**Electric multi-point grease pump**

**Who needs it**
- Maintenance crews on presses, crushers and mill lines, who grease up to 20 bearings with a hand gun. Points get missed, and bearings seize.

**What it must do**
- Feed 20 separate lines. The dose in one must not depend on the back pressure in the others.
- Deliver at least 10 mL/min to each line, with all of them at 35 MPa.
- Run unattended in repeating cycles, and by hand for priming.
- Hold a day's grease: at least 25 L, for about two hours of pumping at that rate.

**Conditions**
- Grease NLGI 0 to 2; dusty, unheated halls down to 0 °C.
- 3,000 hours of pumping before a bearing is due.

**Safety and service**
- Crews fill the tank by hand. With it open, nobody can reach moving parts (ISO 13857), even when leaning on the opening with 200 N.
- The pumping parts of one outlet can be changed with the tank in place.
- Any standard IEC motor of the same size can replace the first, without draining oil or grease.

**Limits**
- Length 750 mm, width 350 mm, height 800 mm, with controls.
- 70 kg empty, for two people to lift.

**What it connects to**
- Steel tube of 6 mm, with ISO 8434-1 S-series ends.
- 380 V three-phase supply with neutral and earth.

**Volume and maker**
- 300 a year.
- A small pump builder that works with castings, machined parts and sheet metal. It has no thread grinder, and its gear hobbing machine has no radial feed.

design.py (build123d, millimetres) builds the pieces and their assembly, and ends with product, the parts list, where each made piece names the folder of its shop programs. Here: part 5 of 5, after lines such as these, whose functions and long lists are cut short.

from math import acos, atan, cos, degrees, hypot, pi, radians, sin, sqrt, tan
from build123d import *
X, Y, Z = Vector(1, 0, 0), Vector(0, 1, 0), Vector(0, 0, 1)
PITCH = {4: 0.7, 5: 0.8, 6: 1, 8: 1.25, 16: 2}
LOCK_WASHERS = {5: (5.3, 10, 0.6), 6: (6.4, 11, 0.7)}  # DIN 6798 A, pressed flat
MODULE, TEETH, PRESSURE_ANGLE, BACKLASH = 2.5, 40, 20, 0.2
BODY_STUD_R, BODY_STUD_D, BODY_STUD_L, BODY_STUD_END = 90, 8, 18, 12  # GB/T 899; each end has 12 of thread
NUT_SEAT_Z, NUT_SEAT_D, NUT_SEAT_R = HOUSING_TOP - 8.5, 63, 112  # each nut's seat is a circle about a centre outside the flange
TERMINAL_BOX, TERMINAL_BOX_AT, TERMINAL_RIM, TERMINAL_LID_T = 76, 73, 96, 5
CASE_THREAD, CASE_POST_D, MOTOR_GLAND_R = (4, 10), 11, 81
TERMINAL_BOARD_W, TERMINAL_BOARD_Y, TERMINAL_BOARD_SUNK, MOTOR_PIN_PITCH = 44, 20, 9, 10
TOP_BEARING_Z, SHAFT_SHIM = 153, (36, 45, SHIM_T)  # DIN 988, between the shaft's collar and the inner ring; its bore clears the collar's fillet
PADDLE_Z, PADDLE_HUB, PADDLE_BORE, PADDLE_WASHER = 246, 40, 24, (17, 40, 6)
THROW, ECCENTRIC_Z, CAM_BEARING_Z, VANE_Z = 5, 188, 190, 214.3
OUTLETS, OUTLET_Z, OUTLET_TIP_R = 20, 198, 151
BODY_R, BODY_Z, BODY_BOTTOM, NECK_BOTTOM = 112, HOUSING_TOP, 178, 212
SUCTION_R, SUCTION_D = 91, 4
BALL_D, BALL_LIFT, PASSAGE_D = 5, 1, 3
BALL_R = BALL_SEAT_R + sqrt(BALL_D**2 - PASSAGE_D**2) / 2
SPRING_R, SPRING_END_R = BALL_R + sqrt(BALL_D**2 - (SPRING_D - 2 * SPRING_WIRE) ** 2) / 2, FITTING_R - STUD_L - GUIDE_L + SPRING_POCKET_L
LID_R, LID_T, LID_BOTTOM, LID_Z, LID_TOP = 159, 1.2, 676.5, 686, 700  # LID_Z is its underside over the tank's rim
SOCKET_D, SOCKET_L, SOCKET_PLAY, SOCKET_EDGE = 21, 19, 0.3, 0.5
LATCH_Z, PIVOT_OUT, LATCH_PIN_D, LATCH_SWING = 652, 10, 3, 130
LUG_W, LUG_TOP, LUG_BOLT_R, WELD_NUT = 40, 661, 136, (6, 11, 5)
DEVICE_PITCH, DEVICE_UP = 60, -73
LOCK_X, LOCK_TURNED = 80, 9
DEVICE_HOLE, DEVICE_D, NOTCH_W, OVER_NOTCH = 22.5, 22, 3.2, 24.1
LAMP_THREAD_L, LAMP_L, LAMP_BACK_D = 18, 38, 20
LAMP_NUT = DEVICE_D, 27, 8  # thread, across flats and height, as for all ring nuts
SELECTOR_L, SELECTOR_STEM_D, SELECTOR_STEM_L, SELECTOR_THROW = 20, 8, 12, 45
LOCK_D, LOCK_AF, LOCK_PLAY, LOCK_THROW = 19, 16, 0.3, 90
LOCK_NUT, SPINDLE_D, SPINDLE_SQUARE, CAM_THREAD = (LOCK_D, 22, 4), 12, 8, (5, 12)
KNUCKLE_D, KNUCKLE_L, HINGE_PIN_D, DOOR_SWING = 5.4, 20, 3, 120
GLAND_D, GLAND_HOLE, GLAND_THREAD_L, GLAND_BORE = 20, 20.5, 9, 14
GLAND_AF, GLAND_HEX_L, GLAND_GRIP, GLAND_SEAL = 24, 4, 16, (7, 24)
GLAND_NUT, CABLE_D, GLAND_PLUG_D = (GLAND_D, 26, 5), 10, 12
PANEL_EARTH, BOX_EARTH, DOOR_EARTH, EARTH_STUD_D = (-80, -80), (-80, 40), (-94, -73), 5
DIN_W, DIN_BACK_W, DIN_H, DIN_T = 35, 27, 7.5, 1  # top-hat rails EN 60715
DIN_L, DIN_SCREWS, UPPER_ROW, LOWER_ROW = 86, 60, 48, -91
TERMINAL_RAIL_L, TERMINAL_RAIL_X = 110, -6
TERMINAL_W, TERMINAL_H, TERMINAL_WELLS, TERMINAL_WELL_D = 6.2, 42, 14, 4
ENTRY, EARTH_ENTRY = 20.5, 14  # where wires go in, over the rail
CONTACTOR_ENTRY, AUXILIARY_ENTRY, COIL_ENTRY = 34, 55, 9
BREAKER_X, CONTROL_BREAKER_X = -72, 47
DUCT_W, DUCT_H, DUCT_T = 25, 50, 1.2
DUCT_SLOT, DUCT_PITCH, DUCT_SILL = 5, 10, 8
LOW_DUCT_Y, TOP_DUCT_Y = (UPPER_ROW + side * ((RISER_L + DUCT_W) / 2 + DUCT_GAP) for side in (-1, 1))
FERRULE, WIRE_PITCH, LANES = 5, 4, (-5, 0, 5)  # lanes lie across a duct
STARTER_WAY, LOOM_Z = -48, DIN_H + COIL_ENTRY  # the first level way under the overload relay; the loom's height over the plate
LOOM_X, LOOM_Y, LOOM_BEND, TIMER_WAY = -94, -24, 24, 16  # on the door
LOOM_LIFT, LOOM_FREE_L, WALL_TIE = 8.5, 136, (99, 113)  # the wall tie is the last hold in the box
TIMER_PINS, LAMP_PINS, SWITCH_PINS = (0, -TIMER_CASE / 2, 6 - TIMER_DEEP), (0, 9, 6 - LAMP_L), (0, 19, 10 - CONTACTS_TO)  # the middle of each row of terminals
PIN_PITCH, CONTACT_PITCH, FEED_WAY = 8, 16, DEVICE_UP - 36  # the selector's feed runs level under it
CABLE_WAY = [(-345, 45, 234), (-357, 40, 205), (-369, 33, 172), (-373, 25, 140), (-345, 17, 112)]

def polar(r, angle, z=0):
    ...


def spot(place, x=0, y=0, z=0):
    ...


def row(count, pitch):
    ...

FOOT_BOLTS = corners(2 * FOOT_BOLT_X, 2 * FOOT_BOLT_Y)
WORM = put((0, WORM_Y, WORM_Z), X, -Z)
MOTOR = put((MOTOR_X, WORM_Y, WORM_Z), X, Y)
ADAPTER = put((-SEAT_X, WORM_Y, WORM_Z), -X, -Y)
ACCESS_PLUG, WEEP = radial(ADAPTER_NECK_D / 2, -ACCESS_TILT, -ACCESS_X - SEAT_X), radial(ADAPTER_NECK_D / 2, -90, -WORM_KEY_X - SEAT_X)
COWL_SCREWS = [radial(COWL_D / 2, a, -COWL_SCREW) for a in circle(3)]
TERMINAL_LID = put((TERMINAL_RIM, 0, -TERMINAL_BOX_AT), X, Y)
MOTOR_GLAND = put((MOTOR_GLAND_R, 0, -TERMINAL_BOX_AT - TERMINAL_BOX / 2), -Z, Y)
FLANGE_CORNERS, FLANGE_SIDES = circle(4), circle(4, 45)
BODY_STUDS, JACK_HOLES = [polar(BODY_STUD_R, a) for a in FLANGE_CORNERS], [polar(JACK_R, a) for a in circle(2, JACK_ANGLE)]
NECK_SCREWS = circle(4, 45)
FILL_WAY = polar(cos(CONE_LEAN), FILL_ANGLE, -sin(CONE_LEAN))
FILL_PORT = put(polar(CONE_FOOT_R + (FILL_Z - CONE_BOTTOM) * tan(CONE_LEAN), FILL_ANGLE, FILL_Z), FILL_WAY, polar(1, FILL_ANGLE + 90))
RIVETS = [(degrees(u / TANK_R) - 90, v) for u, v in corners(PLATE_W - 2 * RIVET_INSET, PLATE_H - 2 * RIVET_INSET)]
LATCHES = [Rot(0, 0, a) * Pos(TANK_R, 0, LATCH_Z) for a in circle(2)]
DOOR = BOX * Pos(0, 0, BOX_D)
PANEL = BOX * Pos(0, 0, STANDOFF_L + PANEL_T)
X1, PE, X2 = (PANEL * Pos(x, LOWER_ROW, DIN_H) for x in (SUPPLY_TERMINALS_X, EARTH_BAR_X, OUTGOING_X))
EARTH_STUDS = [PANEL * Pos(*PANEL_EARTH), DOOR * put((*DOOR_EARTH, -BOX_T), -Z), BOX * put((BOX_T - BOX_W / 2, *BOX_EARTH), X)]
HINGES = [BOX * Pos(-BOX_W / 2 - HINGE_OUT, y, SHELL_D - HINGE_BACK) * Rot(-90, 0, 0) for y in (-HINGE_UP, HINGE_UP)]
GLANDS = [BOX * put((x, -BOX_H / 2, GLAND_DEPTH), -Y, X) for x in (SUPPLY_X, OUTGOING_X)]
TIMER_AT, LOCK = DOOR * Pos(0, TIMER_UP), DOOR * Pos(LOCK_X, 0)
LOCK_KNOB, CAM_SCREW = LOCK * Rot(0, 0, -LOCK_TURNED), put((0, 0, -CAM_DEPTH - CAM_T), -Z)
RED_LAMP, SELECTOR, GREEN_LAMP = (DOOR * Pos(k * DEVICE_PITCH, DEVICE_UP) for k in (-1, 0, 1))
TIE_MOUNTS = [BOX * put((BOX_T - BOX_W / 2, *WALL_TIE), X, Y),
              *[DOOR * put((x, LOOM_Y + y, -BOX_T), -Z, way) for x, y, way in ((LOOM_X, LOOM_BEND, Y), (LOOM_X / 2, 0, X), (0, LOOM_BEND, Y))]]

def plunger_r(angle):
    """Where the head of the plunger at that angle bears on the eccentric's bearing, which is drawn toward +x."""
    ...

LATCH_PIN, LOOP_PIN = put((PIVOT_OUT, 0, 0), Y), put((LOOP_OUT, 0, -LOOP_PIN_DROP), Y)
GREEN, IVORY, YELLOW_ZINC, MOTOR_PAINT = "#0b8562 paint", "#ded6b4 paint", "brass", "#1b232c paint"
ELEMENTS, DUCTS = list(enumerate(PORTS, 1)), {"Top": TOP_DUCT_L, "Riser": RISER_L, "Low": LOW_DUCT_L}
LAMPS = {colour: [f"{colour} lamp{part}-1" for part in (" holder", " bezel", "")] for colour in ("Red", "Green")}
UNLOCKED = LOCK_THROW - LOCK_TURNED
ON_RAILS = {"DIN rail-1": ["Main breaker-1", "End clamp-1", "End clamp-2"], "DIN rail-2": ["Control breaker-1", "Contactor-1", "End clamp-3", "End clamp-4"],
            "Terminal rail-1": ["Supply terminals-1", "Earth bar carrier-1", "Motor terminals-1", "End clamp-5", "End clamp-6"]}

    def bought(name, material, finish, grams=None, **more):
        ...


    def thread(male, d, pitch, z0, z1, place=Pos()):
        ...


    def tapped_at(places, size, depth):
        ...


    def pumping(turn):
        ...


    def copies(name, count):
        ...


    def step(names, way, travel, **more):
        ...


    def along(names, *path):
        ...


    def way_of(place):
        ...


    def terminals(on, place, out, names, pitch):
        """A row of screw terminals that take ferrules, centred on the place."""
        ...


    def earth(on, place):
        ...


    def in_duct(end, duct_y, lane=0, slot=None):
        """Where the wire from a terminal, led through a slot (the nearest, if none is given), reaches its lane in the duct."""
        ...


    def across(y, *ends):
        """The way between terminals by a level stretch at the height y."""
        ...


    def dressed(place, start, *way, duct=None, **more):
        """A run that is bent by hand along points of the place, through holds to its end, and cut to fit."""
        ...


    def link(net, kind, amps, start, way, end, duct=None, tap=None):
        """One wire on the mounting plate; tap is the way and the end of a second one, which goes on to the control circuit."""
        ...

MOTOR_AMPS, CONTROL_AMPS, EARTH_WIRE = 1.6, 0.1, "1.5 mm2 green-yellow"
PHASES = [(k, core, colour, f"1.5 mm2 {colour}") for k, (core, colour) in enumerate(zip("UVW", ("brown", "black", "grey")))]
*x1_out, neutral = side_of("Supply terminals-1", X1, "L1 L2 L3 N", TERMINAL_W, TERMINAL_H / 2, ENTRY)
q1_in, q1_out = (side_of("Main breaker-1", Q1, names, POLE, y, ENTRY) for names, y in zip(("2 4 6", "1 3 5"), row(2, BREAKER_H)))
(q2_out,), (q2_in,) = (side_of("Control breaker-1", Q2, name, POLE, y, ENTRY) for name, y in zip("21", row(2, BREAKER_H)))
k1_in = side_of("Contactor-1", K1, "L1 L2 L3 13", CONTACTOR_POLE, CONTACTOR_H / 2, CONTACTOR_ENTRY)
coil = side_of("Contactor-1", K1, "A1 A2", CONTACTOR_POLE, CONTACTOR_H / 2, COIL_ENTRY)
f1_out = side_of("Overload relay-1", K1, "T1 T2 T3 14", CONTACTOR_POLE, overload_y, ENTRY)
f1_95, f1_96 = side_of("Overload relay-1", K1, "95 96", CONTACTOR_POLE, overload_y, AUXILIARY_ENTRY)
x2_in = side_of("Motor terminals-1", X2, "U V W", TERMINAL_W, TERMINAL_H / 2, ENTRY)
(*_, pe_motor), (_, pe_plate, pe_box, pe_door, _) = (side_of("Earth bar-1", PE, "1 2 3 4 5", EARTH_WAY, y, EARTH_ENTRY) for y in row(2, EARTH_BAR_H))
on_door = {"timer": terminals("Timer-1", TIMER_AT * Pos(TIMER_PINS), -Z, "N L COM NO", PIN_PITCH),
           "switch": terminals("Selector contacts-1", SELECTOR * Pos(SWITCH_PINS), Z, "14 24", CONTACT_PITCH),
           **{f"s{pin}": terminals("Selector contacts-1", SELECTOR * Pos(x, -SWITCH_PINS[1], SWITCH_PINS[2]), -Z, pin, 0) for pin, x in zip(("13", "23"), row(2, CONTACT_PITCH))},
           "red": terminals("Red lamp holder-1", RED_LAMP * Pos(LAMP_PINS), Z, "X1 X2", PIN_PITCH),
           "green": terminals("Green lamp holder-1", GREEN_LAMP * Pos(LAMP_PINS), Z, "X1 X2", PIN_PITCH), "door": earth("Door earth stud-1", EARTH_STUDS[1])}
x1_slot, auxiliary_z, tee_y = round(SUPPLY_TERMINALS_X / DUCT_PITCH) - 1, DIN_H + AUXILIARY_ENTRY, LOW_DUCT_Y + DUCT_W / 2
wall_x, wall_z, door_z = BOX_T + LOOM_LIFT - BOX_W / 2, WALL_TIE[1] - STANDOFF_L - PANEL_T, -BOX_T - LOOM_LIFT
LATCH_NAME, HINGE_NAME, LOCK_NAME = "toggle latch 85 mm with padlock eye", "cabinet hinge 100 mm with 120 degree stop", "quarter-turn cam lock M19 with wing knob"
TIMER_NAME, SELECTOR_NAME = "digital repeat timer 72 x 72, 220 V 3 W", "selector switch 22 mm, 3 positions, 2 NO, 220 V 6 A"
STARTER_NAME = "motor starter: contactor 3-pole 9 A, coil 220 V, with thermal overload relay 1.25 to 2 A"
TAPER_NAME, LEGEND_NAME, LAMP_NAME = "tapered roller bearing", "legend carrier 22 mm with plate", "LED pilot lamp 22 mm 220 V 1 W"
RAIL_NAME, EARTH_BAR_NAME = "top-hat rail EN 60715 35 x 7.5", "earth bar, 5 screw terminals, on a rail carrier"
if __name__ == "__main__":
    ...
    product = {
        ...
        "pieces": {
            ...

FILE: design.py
            "Paddle washer": bought("thick washer DIN 7349 17x40x6", "steel", "zinc steel"), "Paddle nut": {"bought": "ISO7040 M16"},
            "Lug bolt": {"bought": "ISO4017 M6x25"}, "Lug nut": bought("hexagon weld nut DIN 929 M6", "mild steel S235", GREEN, threads=[thread(False, 6, PITCH[6], 0, WELD_NUT[2])]),
            "Neck screw": {"bought": "ISO7045 M4x10", "finish": GREEN}, "Plate rivet": {"bought": "RIVET 2.5x2", "finish": "blackened steel"},
            "Latch base": bought(LATCH_NAME, "steel DC01", GREEN), "Latch lever": bought(LATCH_NAME, "steel DC01", GREEN), "Latch loop": bought(LATCH_NAME, "spring steel", GREEN),

            "Box bolt": {"bought": "ISO4017 M6x16"}, "Box nut": {"bought": "ISO7040 M6"},
            **{name: bought(f"serrated lock washer DIN 6798 A {LOCK_WASHERS[size][0]}", "spring steel", "zinc steel")
               for name, size in (("Box washer", 6), ("Lug washer", 6), ("Earth washer", 5))},
            "Standoff": {"bought": "STANDOFF M5x10"}, "Plate screw": {"bought": "ISO7045 M5x10"}, "Cam screw": {"bought": "ISO7045 M5x10"},
            "Rail screw": {"bought": "ISO7045 M4x6"}, "Duct screw": {"bought": "ISO7045 M4x6"},
            "Plate earth stud": {"bought": "STUD M5x12"}, "Earth nut": {"bought": "ISO4032 M5"},
            **{name: bought("weld stud ISO 13918 M5x10", "mild steel S235", "copper", threads=[thread(True, 5, 0.8, 0, 10)]) for name in ("Door earth stud", "Box earth stud")},
            "Cable gland": bought("cable gland M20x1.5", "PA6", "black plastic", 10, threads=[thread(True, GLAND_D, 1.5, 0, -GLAND_THREAD_L)]),
            "Gland nut": bought("gland lock nut M20x1.5", "PA6", "black plastic", threads=[thread(False, GLAND_D, 1.5, 0, GLAND_NUT[2])]),
            "Tie mount": bought("self-adhesive cable tie mount 19 x 19", "PA6", "white plastic"),
            "Gland plug": bought(f"rubber sealing plug {GLAND_PLUG_D} mm for a cable gland", "rubber NBR", "black rubber"),
            "DIN rail": bought(f"{RAIL_NAME}, {DIN_L} long", "steel", "zinc steel"), "Terminal rail": bought(f"{RAIL_NAME}, {TERMINAL_RAIL_L} long", "steel", "zinc steel"),
            "End clamp": bought("screwless end clamp 6 mm for a top-hat rail", "PA6 V0", "grey plastic"),
            **{f"{name} duct{part}": bought(f"{kind} {DUCT_W} x {DUCT_H}, {length} long", "PVC", "grey plastic")
               for name, length in DUCTS.items() for part, kind in (("", "slotted wiring duct"), (" cover", "cover for a wiring duct"))},
            "Earth bar carrier": bought(EARTH_BAR_NAME, "PA6 V0", "#3fa535 plastic"), "Earth bar": bought(EARTH_BAR_NAME, "brass", "brass"),
            "Main breaker": bought("circuit breaker 3-pole 400 V 6 A, curve D", "PA6 V0", "white plastic", 330),
            "Control breaker": bought("circuit breaker 1-pole 230 V 2 A, curve C", "PA6 V0", "white plastic", 110),
            "Contactor": bought(STARTER_NAME, "PA6 V0", "grey plastic", 340),
            "Overload relay": bought(STARTER_NAME, "PA6 V0", "dark grey plastic", 150),
            "Supply terminals": bought("rail terminal blocks 2.5 mm2, 4 ways: L1 L2 L3 N", "PA6 V0", "grey plastic", 40),
            "Motor terminals": bought("rail terminal blocks 2.5 mm2, 3 ways: U V W", "PA6 V0", "grey plastic", 30),
            "Hinge box leaf": bought(HINGE_NAME, "mild steel S235", IVORY), "Hinge door leaf": bought(HINGE_NAME, "mild steel S235", IVORY),
            "Hinge nut": {"bought": "CLINCH M4"}, "Hinge screw": {"bought": "ISO7045 M4x6"},
            "Lock housing": bought(LOCK_NAME, "zinc", "black paint", 25, threads=[thread(True, LOCK_D, 1, 0, -15)]),
            "Lock knob": bought(LOCK_NAME, "zinc", "black paint", 40, threads=tapped_at([CAM_SCREW], *CAM_THREAD)),
            "Lock nut": bought("lock nut M19x1", "steel", "zinc steel", threads=[thread(False, LOCK_D, 1, 0, LOCK_NUT[2])]),
            "Lock cam": bought("cam 40 mm for a quarter-turn lock", "steel", "zinc steel"), "Cam washer": bought("large washer DIN 9021 5.3", "steel", "zinc steel"),
            "Timer": bought(TIMER_NAME, "ABS V0", "#e4e4e8 plastic", 250), "Timer display": bought(TIMER_NAME, "PC", "black plastic", 2),
            "Timer clip": bought("panel clip for a 72 x 72 instrument", "PA6", "black plastic"),
            "Red lamp": bought(f"{LAMP_NAME}, red", "PC V0", "#e8101e plastic", 3), "Green lamp": bought(f"{LAMP_NAME}, green", "PC V0", "#05b564 plastic", 3),
            **{f"{colour} lamp bezel": bought(f"{LAMP_NAME}, {colour.lower()}", "brass", "chrome") for colour in LAMPS},
            **{f"{colour} lamp holder": bought(f"{LAMP_NAME}, {colour.lower()}", "PC V0", "black plastic", 14, threads=[thread(True, DEVICE_D, 1.5, 0, -LAMP_THREAD_L)])
               for colour in LAMPS},
            "Lamp nut": bought("ring nut M22x1.5", "PA6", "black plastic", threads=[thread(False, DEVICE_D, 1.5, 0, LAMP_NUT[2])]),
            "Legend carrier": bought(LEGEND_NAME, "PA6", "black plastic"), "Legend plate": bought(LEGEND_NAME, "aluminium", "aluminium"),
            "Selector bezel": bought(SELECTOR_NAME, "zinc", "chrome", 35), "Selector knob": bought(SELECTOR_NAME, "PA6", "black plastic", 6),
            "Selector contacts": bought(SELECTOR_NAME, "PA6 V0", "dark grey plastic", 50),
        },
        "bodies": {
            "frame": ["Front rail-1"],
            "main shaft": ["Main shaft-1", "Foot bearing cone-1", "Wheel spacer-1", "Wheel key-1", "Worm wheel-1", "Shaft shim-1", "Top bearing inner-1", "Eccentric key-1",
                           "Eccentric-1", "Eccentric bearing inner-1", "Support ring-1", "Feed vane-1", *copies("Vane screw", 2), "Circlip-1", "Paddle key-1", "Paddle hub-1",
                           *copies("Paddle blade", 2), "Scraper-1", "Paddle washer-1", "Paddle nut-1"],
            "worm": ["Worm-1", *copies("Worm bearing cone", 2), "Worm key-1", *copies("Coupling hub", 2), "Coupling spider-1", *copies("Coupling screw", 2), "Motor key-1",
                     "Motor rotor-1"],
            "return ring": ["Return ring-1", "Eccentric bearing outer-1"],
            **{f"plunger {k}": [f"Plunger-{k}"] for k, _ in ELEMENTS},
            **{f"check ball {k}": [f"Check ball-{k}"] for k, _ in ELEMENTS},
            "lid": ["Lid-1", "Lid seal-1", *copies("Lid hook", 2)],
            **{f"latch {k}": [f"Latch lever-{k}"] for k in (1, 2)},
            **{f"loop {k}": [f"Latch loop-{k}"] for k in (1, 2)},
            "door": ["Door-1", "Door gasket-1", *copies("Hinge door leaf", 2), "Door earth stud-1", "Earth washer-2", "Earth nut-2", "Lock housing-1", "Lock nut-1",
                     "Timer-1", "Timer display-1", "Timer clip-1", *LAMPS["Red"], *LAMPS["Green"], *copies("Lamp nut", 2),
                     "Legend carrier-1", "Legend plate-1", "Selector bezel-1", "Selector contacts-1", *copies("Tie mount", 4)[1:]],
            "lock": ["Lock knob-1", "Lock cam-1", "Cam washer-1", "Cam screw-1"],
            "selector": ["Selector knob-1"],
        },
        "joins": [
            # MAG on frame and paddles, TIG on tank and box, spot welds on hooks and hinges, and on the latches, their loops taut and the lid on spacers;
            # nuts are projection-welded, studs stud-welded. The beads, which also close the bend reliefs at the box's corners, aren't drawn
            *[[rail, end, "weld"] for rail in ("Front rail-1", "Back rail-1") for end in copies("End rail", 2)],
            *[[post, other, "weld"] for post in copies("Upright", 2) for other in ("Back rail-1", *copies("Cross bar", 2))],
            *[[blade, "Paddle hub-1", "weld"] for blade in (*copies("Paddle blade", 2), "Scraper-1")],
            *[[blade, "Fixed bar-1", "weld"] for blade in copies("Fixed blade", 2)],
            ["Tank neck-1", "Tank cone-1", "weld"], ["Filling socket-1", "Tank cone-1", "weld"],
            *[[part, "Tank shell-1", "weld"] for part in ("Tank cone-1", *copies("Tank lug", 2), *copies("Latch base", 2))],
            *[[f"Lug nut-{k}", f"Tank lug-{k}", "weld"] for k in (1, 2)],
            *[[hook, "Lid-1", "weld"] for hook in copies("Lid hook", 2)],
            *[[part, "Box shell-1", "weld"] for part in ("Box top-1", "Box bottom-1", "Box earth stud-1")],
            *[[part, "Door-1", "weld"] for part in ("Door earth stud-1", *copies("Hinge door leaf", 2))],
            *[[cone, "Worm-1", "press"] for cone in copies("Worm bearing cone", 2)],
            ["Foot bearing cone-1", "Main shaft-1", "press"], ["Foot bearing cup-1", "Gear housing-1", "press"],
            ["Top bearing outer-1", "Ring body-1", "press"], ["Eccentric bearing inner-1", "Eccentric-1", "press"], ["Return ring-1", "Eccentric bearing outer-1", "press"],
            ["Worm seal-1", "Motor adapter-1", "press"], ["Main seal-1", "Ring body-1", "press"], ["Gland plug-1", "Cable gland-1", "press"],
            ["Dust cap-1", "Filling nipple-1", "press"], *[[f"Plunger pin-{k}", f"Barrel-{k}", "press"] for k, _ in ELEMENTS],
            *[[part, "Box shell-1", "press"] for part in (*copies("Standoff", 4), *copies("Hinge nut", 6))], ["Plate earth stud-1", "Mounting plate-1", "press"],
            *[[device, rail, "snap"] for rail, devices in ON_RAILS.items() for device in devices],
            *[[f"{name} duct cover-1", f"{name} duct-1", "snap"] for name in DUCTS],
            ["Timer clip-1", "Timer-1", "clamp"], ["Door gasket-1", "Door-1", "glue"], ["Lid seal-1", "Lid-1", "glue"], ["Legend plate-1", "Legend carrier-1", "glue"],
            *[[f"Tie mount-{k}", on, "glue"] for k, on in enumerate(["Box shell-1"] + ["Door-1"] * 3, 1)],
        ],
        "joints": [
            {"name": "main shaft", "type": "hinge", "on": "frame", "moves": "main shaft", "at": [0, 0, TOP_BEARING_Z], "axis": Z},
            {"name": "worm", "type": "hinge", "on": "frame", "moves": "worm", "at": spot(WORM), "axis": -X},
            {"name": "return ring", "type": "hinge", "on": "main shaft", "moves": "return ring", "at": [THROW, 0, OUTLET_Z], "axis": Z},
            *[{"name": f"plunger {k}", "type": "slide", "on": "frame", "moves": f"plunger {k}", "at": polar(SUCTION_R - 10, a, OUTLET_Z), "axis": polar(1, a),
               "range": [plunger_r(180) - plunger_r(a) - 0.1, plunger_r(0) - plunger_r(a) + 0.1]} for k, a in ELEMENTS],
            *[{"name": f"check ball {k}", "type": "slide", "on": "frame", "moves": f"check ball {k}", "at": polar(BALL_R, a, OUTLET_Z), "axis": polar(1, a),
               "range": [0, BALL_LIFT], "holds_by": "load"} for k, a in ELEMENTS],
            *[{"name": f"latch {k}", "type": "hinge", "on": "frame", "moves": f"latch {k}", "at": spot(place * LATCH_PIN), "axis": -way_of(place * LATCH_PIN),
               "range": [0, LATCH_SWING], "holds_by": [f"Latch loop-{k}", f"Lid hook-{k}"]} for k, place in enumerate(LATCHES, 1)],
            *[{"name": f"loop {k}", "type": "hinge", "on": f"latch {k}", "moves": f"loop {k}", "at": spot(place * LOOP_PIN), "axis": way_of(place * LOOP_PIN),
               "range": [0, 150]} for k, place in enumerate(LATCHES, 1)],
            {"name": "lid", "type": "slide", "on": "frame", "moves": "lid", "at": [0, 0, LID_Z], "axis": Z, "range": [0, 150], "comes_out": True, "holds_by": "hand",
             "after": {"latch 1": 90, "latch 2": 90, "loop 1": 110, "loop 2": 110}},
            {"name": "door", "type": "hinge", "on": "frame", "moves": "door", "at": spot(HINGES[0]), "axis": -Z, "range": [0, DOOR_SWING], "after": {"lock": UNLOCKED}},
            {"name": "lock", "type": "hinge", "on": "door", "moves": "lock", "at": spot(LOCK), "axis": Y, "range": [-LOCK_TURNED, UNLOCKED],
             "holds_by": ["Lock knob-1", "Lock housing-1"]},
            {"name": "selector", "type": "hinge", "on": "door", "moves": "selector", "at": spot(SELECTOR), "axis": Y, "range": [-SELECTOR_THROW, SELECTOR_THROW],
             "holds_by": ["Selector knob-1", "Selector bezel-1"]},
        ],
        "stops": [
            *[{"joint": f"check ball {k}", "at": 0, "between": [f"Check ball-{k}", f"Barrel-{k}"]} for k, _ in ELEMENTS],
            {"joint": "lid", "at": 0, "between": ["Lid seal-1", "Tank shell-1"]},
            *[{"joint": f"latch {k}", "at": 0, "between": [f"Latch lever-{k}", f"Latch base-{k}"]} for k in (1, 2)],
            {"joint": "door", "at": DOOR_SWING, "between": ["Hinge door leaf-1", "Hinge box leaf-1"]},
        ],
        "couples": [{"follows": "worm", "drive": "main shaft", "ratio": TEETH, "between": ["Worm-1", "Worm wheel-1"]}],
        "followers": [
            *[{"joint": f"plunger {k}", "between": [f"Plunger-{k}", "Eccentric bearing outer-1", "Return ring-1"], "pushed": True} for k, _ in ELEMENTS],
            *[{"joint": f"loop {k}", "between": [f"Latch loop-{k}", f"Lid hook-{k}", "Lid-1", "Tank shell-1"], "toward": -1} for k in (1, 2)],  # leans on the lid
        ],
        "springs": [{"copy": f"Check spring-{k}", "from": [f"check ball {k}", polar(SPRING_R, a, OUTLET_Z)], "to": ["frame", polar(SPRING_END_R, a, OUTLET_Z)]} for k, a in ELEMENTS],
        # 3.75 N m at 1400 rpm, less 0.25 for bearings and seals, through 40 : 1 at 65 %
        "drives": [{"joint": "main shaft", "by": ["Motor case-1", "Motor rotor-1"], "rated": 90, "peak": 190, "speed": 210, "brake": False}],
        "tools": [{"on": "Paddle hub-1", "at": [0, 0, PADDLE_Z + PADDLE_HUB], "payload_kg": 27}],  # the grease that it stirs; cone and partition bear most of that weight
        "fills": [{"in": "Gear housing-1", "of": "mineral oil", "litres": 0.5}],
        # Supply: 380 V three-phase with neutral and earth, 1.6 A; the user's cable takes the plug's place in the left gland, and ends on
        # the supply terminals and the earth bar. Plate, box, door and motor each have their own wire from that bar; serrated washers
        # on the box's four bolts bond the frame. There is no isolator outside the box and no switch on the lid: the supply needs a lockable isolator.
        # Motor: supply terminals, main breaker 6 A, contactor, overload relay, motor terminals, cable 4 x 1.5.
        # Control, 220 V 0.1 A from L1: control breaker 2 A, overload contact 95-96, red lamp and the selector's linked 13 and 23. On hand,
        # 13-14 feeds the coil and the green lamp; on automatic, 23-24 feeds the timer, whose contact feeds them.
        "harnesses": [
            *[link(f"L{k + 1}", kind, MOTOR_AMPS, x1_out[k], [in_duct(x1_out[k], LOW_DUCT_Y, LANES[k], x1_slot + k), in_duct(q1_in[k], LOW_DUCT_Y, LANES[k])], q1_in[k])
              for k, _, _, kind in PHASES],
            *[link(f"1L{k + 1}", kind, MOTOR_AMPS, q1_out[k], [in_duct(end, TOP_DUCT_Y, -LANES[k]) for end in (q1_out[k], k1_in[k])], k1_in[k], "Top duct-1",
                   None if k else (across(TOP_DUCT_Y - DUCT_W / 2 - WIRE_PITCH, k1_in[k], q2_in), q2_in)) for k, _, _, kind in PHASES],
            *[link(core, kind, MOTOR_AMPS, f1_out[k], across(STARTER_WAY - k * WIRE_PITCH, f1_out[k], x2_in[k]), x2_in[k]) for k, core, _, kind in PHASES],
            link("2L", "0.75 mm2 red", CONTROL_AMPS, q2_out,
                 [*across(tee_y, q2_out), *[(CONTROL_BREAKER_X, y, auxiliary_z) for y in (tee_y, STARTER_WAY)], *across(STARTER_WAY, f1_95)], f1_95),
            link("PE", EARTH_WIRE, 0, pe_plate, [in_duct(pe_plate, LOW_DUCT_Y, LANES[0]), (PANEL_EARTH[0], LOW_DUCT_Y + LANES[0], LOOM_Z)], earth("Plate earth stud-1", EARTH_STUDS[0])),
            link("PE", EARTH_WIRE, 0, pe_box, [in_duct(pe_box, LOW_DUCT_Y), (wall_x, LOW_DUCT_Y, LOOM_Z)], earth("Box earth stud-1", EARTH_STUDS[2])),
            {"name": "Door", "after": "Plate screw-1",
             "ends": {"f1": f1_96, "x1": neutral, "pe": pe_door, "a1": coil[0], "a2": coil[1], **{name: {**end, "after": "Hinge screw-1"} for name, end in on_door.items()}},
             "holds": {"low": {"at": spot(PANEL, 0, LOW_DUCT_Y + 2 * LOOM_BEND, LOOM_Z), "along": Z}, "high": {"at": spot(PANEL, -2 * LOOM_BEND, TOP_DUCT_Y, LOOM_Z), "along": X},
                       **{f"t{k}": {"tie": f"Tie mount-{k}", "at": spot(place, z=LOOM_LIFT), "along": spot(place, x=1) - spot(place)} for k, place in enumerate(TIE_MOUNTS, 1)}},
             "runs": [dressed(PANEL, "x1", in_duct(neutral, LOW_DUCT_Y, 0, x1_slot + 3), (LANES[0], tee_y, DIN_H + ENTRY), "low"),
                      dressed(PANEL, "pe", in_duct(pe_door, LOW_DUCT_Y, LANES[0], 1), "low"),
                      dressed(PANEL, "f1", *across(STARTER_WAY - WIRE_PITCH, f1_96),
                              *[(2 * DUCT_PITCH, y, DIN_H + CONTACTOR_ENTRY) for y in (STARTER_WAY - WIRE_PITCH, LOW_DUCT_Y)], (LANES[2], tee_y, DIN_H + CONTACTOR_ENTRY), "low"),
                      dressed(PANEL, "low", (0, TOP_DUCT_Y + LANES[0], LOOM_Z), "high", duct="Riser duct-1"),
                      *[dressed(PANEL, f"a{k}", in_duct(end, TOP_DUCT_Y, LANES[k]), "high", duct="Top duct-1") for k, end in enumerate(coil, 1)],
                      dressed(PANEL, "high", (wall_x, TOP_DUCT_Y, LOOM_Z), (wall_x, TOP_DUCT_Y, wall_z), "t1", cover="grey spiral"),
                      {"via": ["t1", LOOM_FREE_L, "t2"], "cover": "grey spiral"},
                      dressed(DOOR, "t2", (LOOM_X, LOOM_Y, door_z), "t3", (0, LOOM_Y, door_z), "t4", *[(0, TIMER_WAY, z) for z in (door_z, TIMER_PINS[2])], "timer"),
                      dressed(DOOR, "t4", *[(0, LOOM_Y, z) for z in (door_z, SWITCH_PINS[2])], "switch"),
                      dressed(DOOR, "t4", (0, LOOM_Y, door_z), *[(DEVICE_PITCH, LOOM_Y, z) for z in (door_z, LAMP_PINS[2])], "green"),
                      dressed(DOOR, "t2", "door"),
                      dressed(DOOR, "t2", (LOOM_X, LOOM_Y - 2 * WIRE_PITCH, door_z - WIRE_PITCH), (-DEVICE_PITCH, LOOM_Y - 2 * WIRE_PITCH, LAMP_PINS[2]), "red"),
                      dressed(DOOR, "t3", (-DEVICE_PITCH / 2, LOOM_Y, door_z), *[(-DEVICE_PITCH / 2, FEED_WAY, z) for z in (door_z, SWITCH_PINS[2])],
                              (-CONTACT_PITCH / 2, FEED_WAY, SWITCH_PINS[2]), "s13"),
                      dressed(DOOR, "s13", *[(x, FEED_WAY, SWITCH_PINS[2]) for x in row(2, CONTACT_PITCH)], "s23")],
             "wires": [["PE", "pe.4", "door.1", f"{EARTH_WIRE} flex"], *[[net, a, b, f"0.75 mm2 {'blue' if net == 'N' else 'red'} flex", CONTROL_AMPS] for net, chain in (
                 ("3L", "f1.96 red.X1 s13.13 s23.23"), ("AUTO", "timer.L switch.24 timer.COM"),
                 ("RUN", "a1.A1 timer.NO switch.14 green.X1"), ("N", "x1.N a2.A2 red.X2 timer.N green.X2")) for a, b in zip(chain.split(), chain.split()[1:])]]},

            {"name": "Motor cable", "after": "Plate screw-1",
             "ends": {"x2": terminals("Motor terminals-1", X2 * Pos(0, -TERMINAL_H / 2, ENTRY), -Z, "U V W", TERMINAL_W), "pe": pe_motor,
                      "strip": {"by": "strip", "at": spot(GLANDS[1], z=-10), "along": Z},
                      "motor": terminals("Motor case-1", MOTOR * TERMINAL_LID * Pos(0, TERMINAL_BOARD_Y, MOTOR_GLAND_R - TERMINAL_RIM), -X, "PE U V W", MOTOR_PIN_PITCH)},
             "holds": {"box": {"by": "Cable gland-2", "at": spot(GLANDS[1], z=GLAND_GRIP), "along": -Z},
                       "gland": {"by": "Cable gland-3", "at": spot(MOTOR * MOTOR_GLAND, z=GLAND_GRIP), "along": X}},
             "runs": [["x2", 23, "strip", 26, "box", 263, *CABLE_WAY, "gland", 69, "motor"], ["pe", 45, "strip"]],
             "wires": [*[[core, f"x2.{core}", f"strip.{core}", kind, MOTOR_AMPS] for _, core, _, kind in PHASES], ["PE", "pe.5", "strip.PE", EARTH_WIRE]],
             "cables": [{"kind": "4x1.5 rubber cable", "d": CABLE_D, "from": "strip", "to": "motor",
                         "cores": [*[[core, core, core, colour, MOTOR_AMPS] for _, core, colour, _ in PHASES], ["PE", "PE", "PE", "green-yellow", 0]]}]},
        ],
        # Coupling, vane, partition, adapter, cover, motor, neck and cam screws and the body's nuts go on with thread locker, which also seals the body's studs.
        # Barrels take 50 N m, fittings 35 and the body's nuts 22; a second spanner holds the fitting while its tube nut is drawn up.
        # The finished pump runs half an hour on test, and then gets fresh oil.
        "order": [
            {"put": ["Back rail-1"]}, step("End rail-1", -X, 40), step("End rail-2", X, 40), step("Front rail-1", -Y, 40),
            step(copies("Upright", 2), Z, 40), step(copies("Cross bar", 2), -Y, 40),
            {"group": "adapter", "steps": [{"put": ["Motor adapter-1"]}, step("Worm seal-1", X, 20), step("Adapter gasket-1", X, 20)]},
            {"group": "shaft", "steps": [
                {"put": ["Main shaft-1"]}, step("Wheel key-1", X, 20), step("Worm wheel-1", -Z, 100), step("Wheel spacer-1", -Z, 60),
                step(["Foot bearing cone-1", "Foot bearing cup-1"], -Z, 30)]},
            # The top bearing is pressed in on the bench, by its outer ring
            {"group": "ring body", "steps": [
                {"put": ["Ring body-1"]}, step(["Top bearing inner-1", "Top bearing outer-1"], -Z, 30), step(copies("Body stud", len(BODY_STUDS)), -Z, 30),
                step("Body O-ring-1", -Z, 30)]},
            *[{"group": f"element {k}", "steps": [{"put": [f"Barrel-{k}"]}, step(f"Plunger-{k}", polar(-1, a), 40), step(f"Plunger pin-{k}", Z, 20),
                                                  step(f"Barrel washer-{k}", polar(-1, a), 80)]} for k, a in ELEMENTS],
            *[{"group": f"fitting {k}", "steps": [{"put": [f"Outlet fitting-{k}"]},  # a dab of grease keeps spring and ball in the stud
                                                  *[step(f"{name}-{k}", polar(-1, a), 20) for name in ("Fitting O-ring", "Check spring", "Check ball")]]} for k, a in ELEMENTS],
            # The return ring lies on the press's table and takes the bearing by its outer ring; a sleeve through its bore then backs the inner ring for the eccentric
            {"group": "eccentric", "steps": [
                {"put": ["Return ring-1"]}, step(["Eccentric bearing inner-1", "Eccentric bearing outer-1"], -Z, 30), step("Eccentric-1", -Z, 40)]},
            {"group": "pump", "steps": [
                # The bare worm lies aside in its tube while the wheel comes down; its bearings, pressed on from both ends, then bring it into the throat
                {"put": ["Gear housing-1"]}, step("Worm-1", -X, 170), step("@shaft", Z, 140, aside={"Worm-1": -Y * 8}),
                *[step([f"Worm bearing cone-{k}", f"Worm bearing cup-{k}"], way, 60) for k, way in ((1, -X), (2, X))],
                step("Cover gasket-1", X, 20), step("End cover-1", X, 20), step(copies("Cover bolt", 3), X, 25),
                step("@adapter", -X, 50), along(["Adapter bolt-1", "Adapter bolt-4"], -X * 20, -Y * 90), along(["Adapter bolt-2", "Adapter bolt-3"], -X * 20, Y * 180),
                along("Worm key-1", -Z * 6, -X * 70), step("Coupling hub-1", -X, 70), step("Coupling screw-1", -Z, 30), step("Coupling spider-1", -X, 50),
                # The ring body slides on cold. The end play is read at the shaft's top, and for another shim the body is lifted off with its bearing
                step("Shaft shim-1", Z, 170), step("@ring body", Z, 170),
                *[along(f"Body nut-{k}", Z * (BODY_Z - BODY_STUD_L - NUT_SEAT_Z - 0.2), polar(50, a)) for k, a in enumerate(FLANGE_CORNERS, 1)], step("Main seal-1", Z, 140),
                along("Eccentric key-1", X * 10, Z * 130), *[step(f"@element {k}", polar(1, a), 80) for k, a in ELEMENTS],
                # The eccentric slides on by hand and is held 3 short; a brass rod through each barrel pushes its plunger against the bearing, and the lip then drops behind the heads
                step("@eccentric", Z, 130), step("Support ring-1", Z, 110), step("Feed vane-1", Z, 110), step(copies("Vane screw", 2), Z, 40), step("Circlip-1", Z, 100),
                *[step(name, polar(1, a), 80) for k, a in ELEMENTS for name in (f"@fitting {k}", f"Cutting ring-{k}", f"Tube nut-{k}")],
                step("Paddle key-1", X, 20), step(copies("Plug washer", 3), Y, 60), step([*copies("Oil plug", 2), "Breather plug-1"], Y, 60)]},
            *[{"group": f"foot bolt {k}", "steps": [{"put": [f"Foot bolt-{k}"]}, step(f"Foot lock washer-{k}", -Z, 35), step(f"Foot washer-{k}", -Z, 35)]} for k in range(1, 5)],
            step("@pump", Z, 60), *[along(f"@foot bolt {k}", Z * 27.5, Y * y) for k, (_, y) in enumerate(FOOT_BOLTS, 1)], step(copies("Foot nut", 4), -Z, 15),
            # The motor comes with its shield and cowl screws fitted
            {"group": "motor", "steps": [
                {"put": ["Motor case-1", "Motor rotor-1"]}, step(copies("Shield screw", 3), X, 30),
                *[step(f"Cowl screw-{k}", way_of(MOTOR * place), 20) for k, place in enumerate(COWL_SCREWS, 1)],
                step("Cable gland-3", -X, 12), step("Motor key-1", -Z, 80), step("Coupling hub-2", X, 40), step("Coupling screw-2", -Z, 80)]},
            along("@motor", -X * 65, -Y * 150), along(["Motor screw-1", "Motor screw-4"], X * 25, -Y * 100), along(["Motor screw-2", "Motor screw-3"], X * 25, Y * 200),
            step("Access screw-1", way_of(ADAPTER * ACCESS_PLUG), 40),
            *[{"group": f"lug {k}", "steps": [{"put": [f"Tank lug-{k}"]}, step(f"Lug nut-{k}", -Z, 30)]} for k in (1, 2)],
            {"group": "tank", "steps": [
                {"put": ["Tank cone-1"]}, step("Filling socket-1", FILL_WAY, 20), step("Tank neck-1", -Z, 30), step("Tank shell-1", Z, 30),
                step("@lug 1", Z, 70), step("@lug 2", Z, 70),
                *[step([f"Latch base-{k}", f"Latch lever-{k}", f"Latch loop-{k}"], way, 30) for k, way in ((1, X), (2, -X))],
                step("Rating plate-1", -Y, 30), *[step(f"Plate rivet-{k}", polar(1, a), 20) for k, (a, _) in enumerate(RIVETS, 1)],
                *[step(name, FILL_WAY, 30) for name in ("Nipple washer-1", "Filling nipple-1", "Dust cap-1")]]},
            step("@tank", Z, 110), *[step(f"Neck screw-{k}", polar(1, a), 30) for k, a in enumerate(NECK_SCREWS, 1)],
            # The O-ring goes in through the fitted tank, so that no edge or hole passes over it
            step("Tank O-ring-1", Z, 460), step("Partition-1", Z, 460), step(copies("Partition screw", 6), Z, 470),
            {"group": "paddle", "steps": [{"put": ["Paddle hub-1"]}, step("Paddle blade-1", Y, 30), step("Paddle blade-2", -Y, 30), step("Scraper-1", -X, 30)]},
            step("@paddle", Z, 450), step("Paddle washer-1", Z, 410), step("Paddle nut-1", Z, 410),
            {"group": "fixed paddle", "steps": [{"put": ["Fixed bar-1"]}, step(copies("Fixed blade", 2), -Z, 30)]},
            step("@fixed paddle", Z, 370), step("Tank guard-1", Z, 40), step(copies("Lug washer", 2), Z, 30), step(copies("Lug bolt", 2), Z, 50),
            {"group": "lid", "steps": [{"put": ["Lid-1"]}, step(copies("Lid hook", 2), Z, 30), step("Lid seal-1", -Z, 30)]},
            step("@lid", Z, 40, aside={"Latch loop-1": X * 15, "Latch loop-2": -X * 15}),
            {"group": "box", "steps": [
                {"put": ["Box shell-1"]}, step("Box top-1", Z, 30), step("Box bottom-1", -Z, 30), along("Box earth stud-1", X * 30, -Y * 130),
                step(copies("Standoff", 4), Y, 20), along(copies("Hinge nut", 6), X * 30, -Y * 60),
                step(copies("Cable gland", 2), -Z, 20), step(copies("Gland nut", 2), Z, 20), step("Gland plug-1", -Z, 30),
                *[along(name, X * 30, -Y * 130) for name in ("Earth washer-3", "Tie mount-1")]]},
            step("@box", -Y, 60), step(copies("Box washer", 4), -Y, 250), step(copies("Box bolt", 4), -Y, 250),
            step(copies("Box washer", 8)[4:], Y, 40), step(copies("Box nut", 4), Y, 40),
            {"group": "switchgear", "steps": [
                {"put": ["Mounting plate-1"]}, step("Plate earth stud-1", Y, 20), step("Earth washer-1", -Y, 20),
                step([*ON_RAILS, *[f"{name} duct-1" for name in DUCTS]], -Y, 20), step([*copies("Rail screw", 6), *copies("Duct screw", 6)], -Y, 70),
                step(["Main breaker-1", "Control breaker-1", "Supply terminals-1", "Motor terminals-1"], -Y, 70), step("Contactor-1", -Y, 90),
                step(["Earth bar carrier-1", "Earth bar-1"], -Y, 90),
                step(copies("End clamp", 6), -Y, 90), along("Overload relay-1", -Z * 15, -Y * 90)]},
            step("@switchgear", -Y, 150), step(copies("Plate screw", 4), -Y, 150), step("Earth nut-1", -Y, 150), along("Earth nut-3", X * 30, -Y * 130),
            step([f"{name} duct cover-1" for name in DUCTS], -Y, 100),
            # The door is hung and wired while it stands open, and its earth nut goes on last
            {"group": "door", "steps": [
                {"put": ["Door-1"]}, *[step([f"Hinge door leaf-{k}", f"Hinge box leaf-{k}"], -X, 20) for k in (1, 2)],
                step("Door earth stud-1", Y, 30), step("Earth washer-2", Y, 30), step("Earth nut-2", Y, 30), step("Door gasket-1", Y, 30), step(copies("Tie mount", 4)[1:], Y, 30),
                step(["Lock housing-1", "Lock knob-1"], -Y, 40), step("Lock nut-1", Y, 40), *[step(name, Y, 20) for name in ("Lock cam-1", "Cam washer-1", "Cam screw-1")],
                step(["Timer-1", "Timer display-1"], -Y, 90), step("Timer clip-1", Y, 90),
                *[step(parts, -Y, 50) for parts in LAMPS.values()], step(copies("Lamp nut", 2), Y, 50),
                step(["Legend carrier-1", "Legend plate-1"], -Y, 20), step(["Selector bezel-1", "Selector knob-1"], -Y, 40), step("Selector contacts-1", Y, 40)]},
            along("@door", -X * 10.2, -Y * 100), step(copies("Hinge screw", 6), -X, 30),
            step("Terminal box lid-1", Y, 20), step(copies("Terminal box screw", 4), Y, 20),
        ],
        "show": [
            {"move": {"latch 1": 90, "latch 2": 90}, "seconds": 0.5},
            {"move": {"loop 1": 110, "loop 2": 110}, "seconds": 0.3},
            {"move": {"lid": 150}, "seconds": 0.7},
            {"move": {"selector": SELECTOR_THROW}, "light": True, "seconds": 0.3},
            *[{"move": pumping(turn), "seconds": 0.43, "steady": True} for turn in range(90, 721, 90)],
            {"move": {"selector": 0, "lock": UNLOCKED, **{f"check ball {k}": 0 for k, _ in ELEMENTS}}, "light": False, "seconds": 0.4},
            {"move": {"door": 100}, "seconds": 1},
        ],
        "spec": {
            "size": [670, 318, 700],
            "grams": 58000,
            "volts": 380, "watts": 550,
            "mates": [["Motor adapter-1", "IEC 71 B14 bell", spot(MOTOR), -X], ["Motor case-1", "IEC 71 B14 motor", spot(MOTOR), X],
                      ["Door-1", "22 hole", spot(SELECTOR), -Y], ["Door-1", "cutout 72", spot(TIMER_AT), -Y], ["Outlet fitting-1", "M14x1.5"],
                      ["Coupling hub-2", "keyed hub 14"], ["Worm-1", "shaft seat 6204"], ["Gear housing-1", "housing seat 6204"],  # a 30204 takes the seats of a 6204
                      ["Filling socket-1", "G1/4 port", spot(FILL_PORT, z=SOCKET_L), FILL_WAY]],
            "loads": [{"in": "Barrel-1", "bar": 400}, {"in": "Outlet fitting-1", "bar": 400}, {"joint": "main shaft", "newton_metres": 90}],
            "work": [{"drive": "main shaft", "by": "motor", "out": "plunger 1", "travel": 9, "newtons": 2010, "rated": 90000}],  # the eccentric's 10, less the play behind the plunger's head
            "flows": [{"of": "grease", "bar": 400, "in": polar(SUCTION_R + 6, 180, OUTLET_Z), "out": polar(OUTLET_TIP_R - 1, 180, OUTLET_Z),
                       "open": {"check ball 11": BALL_LIFT}, "shut": {"check ball 11": 0}}],
        },
    }
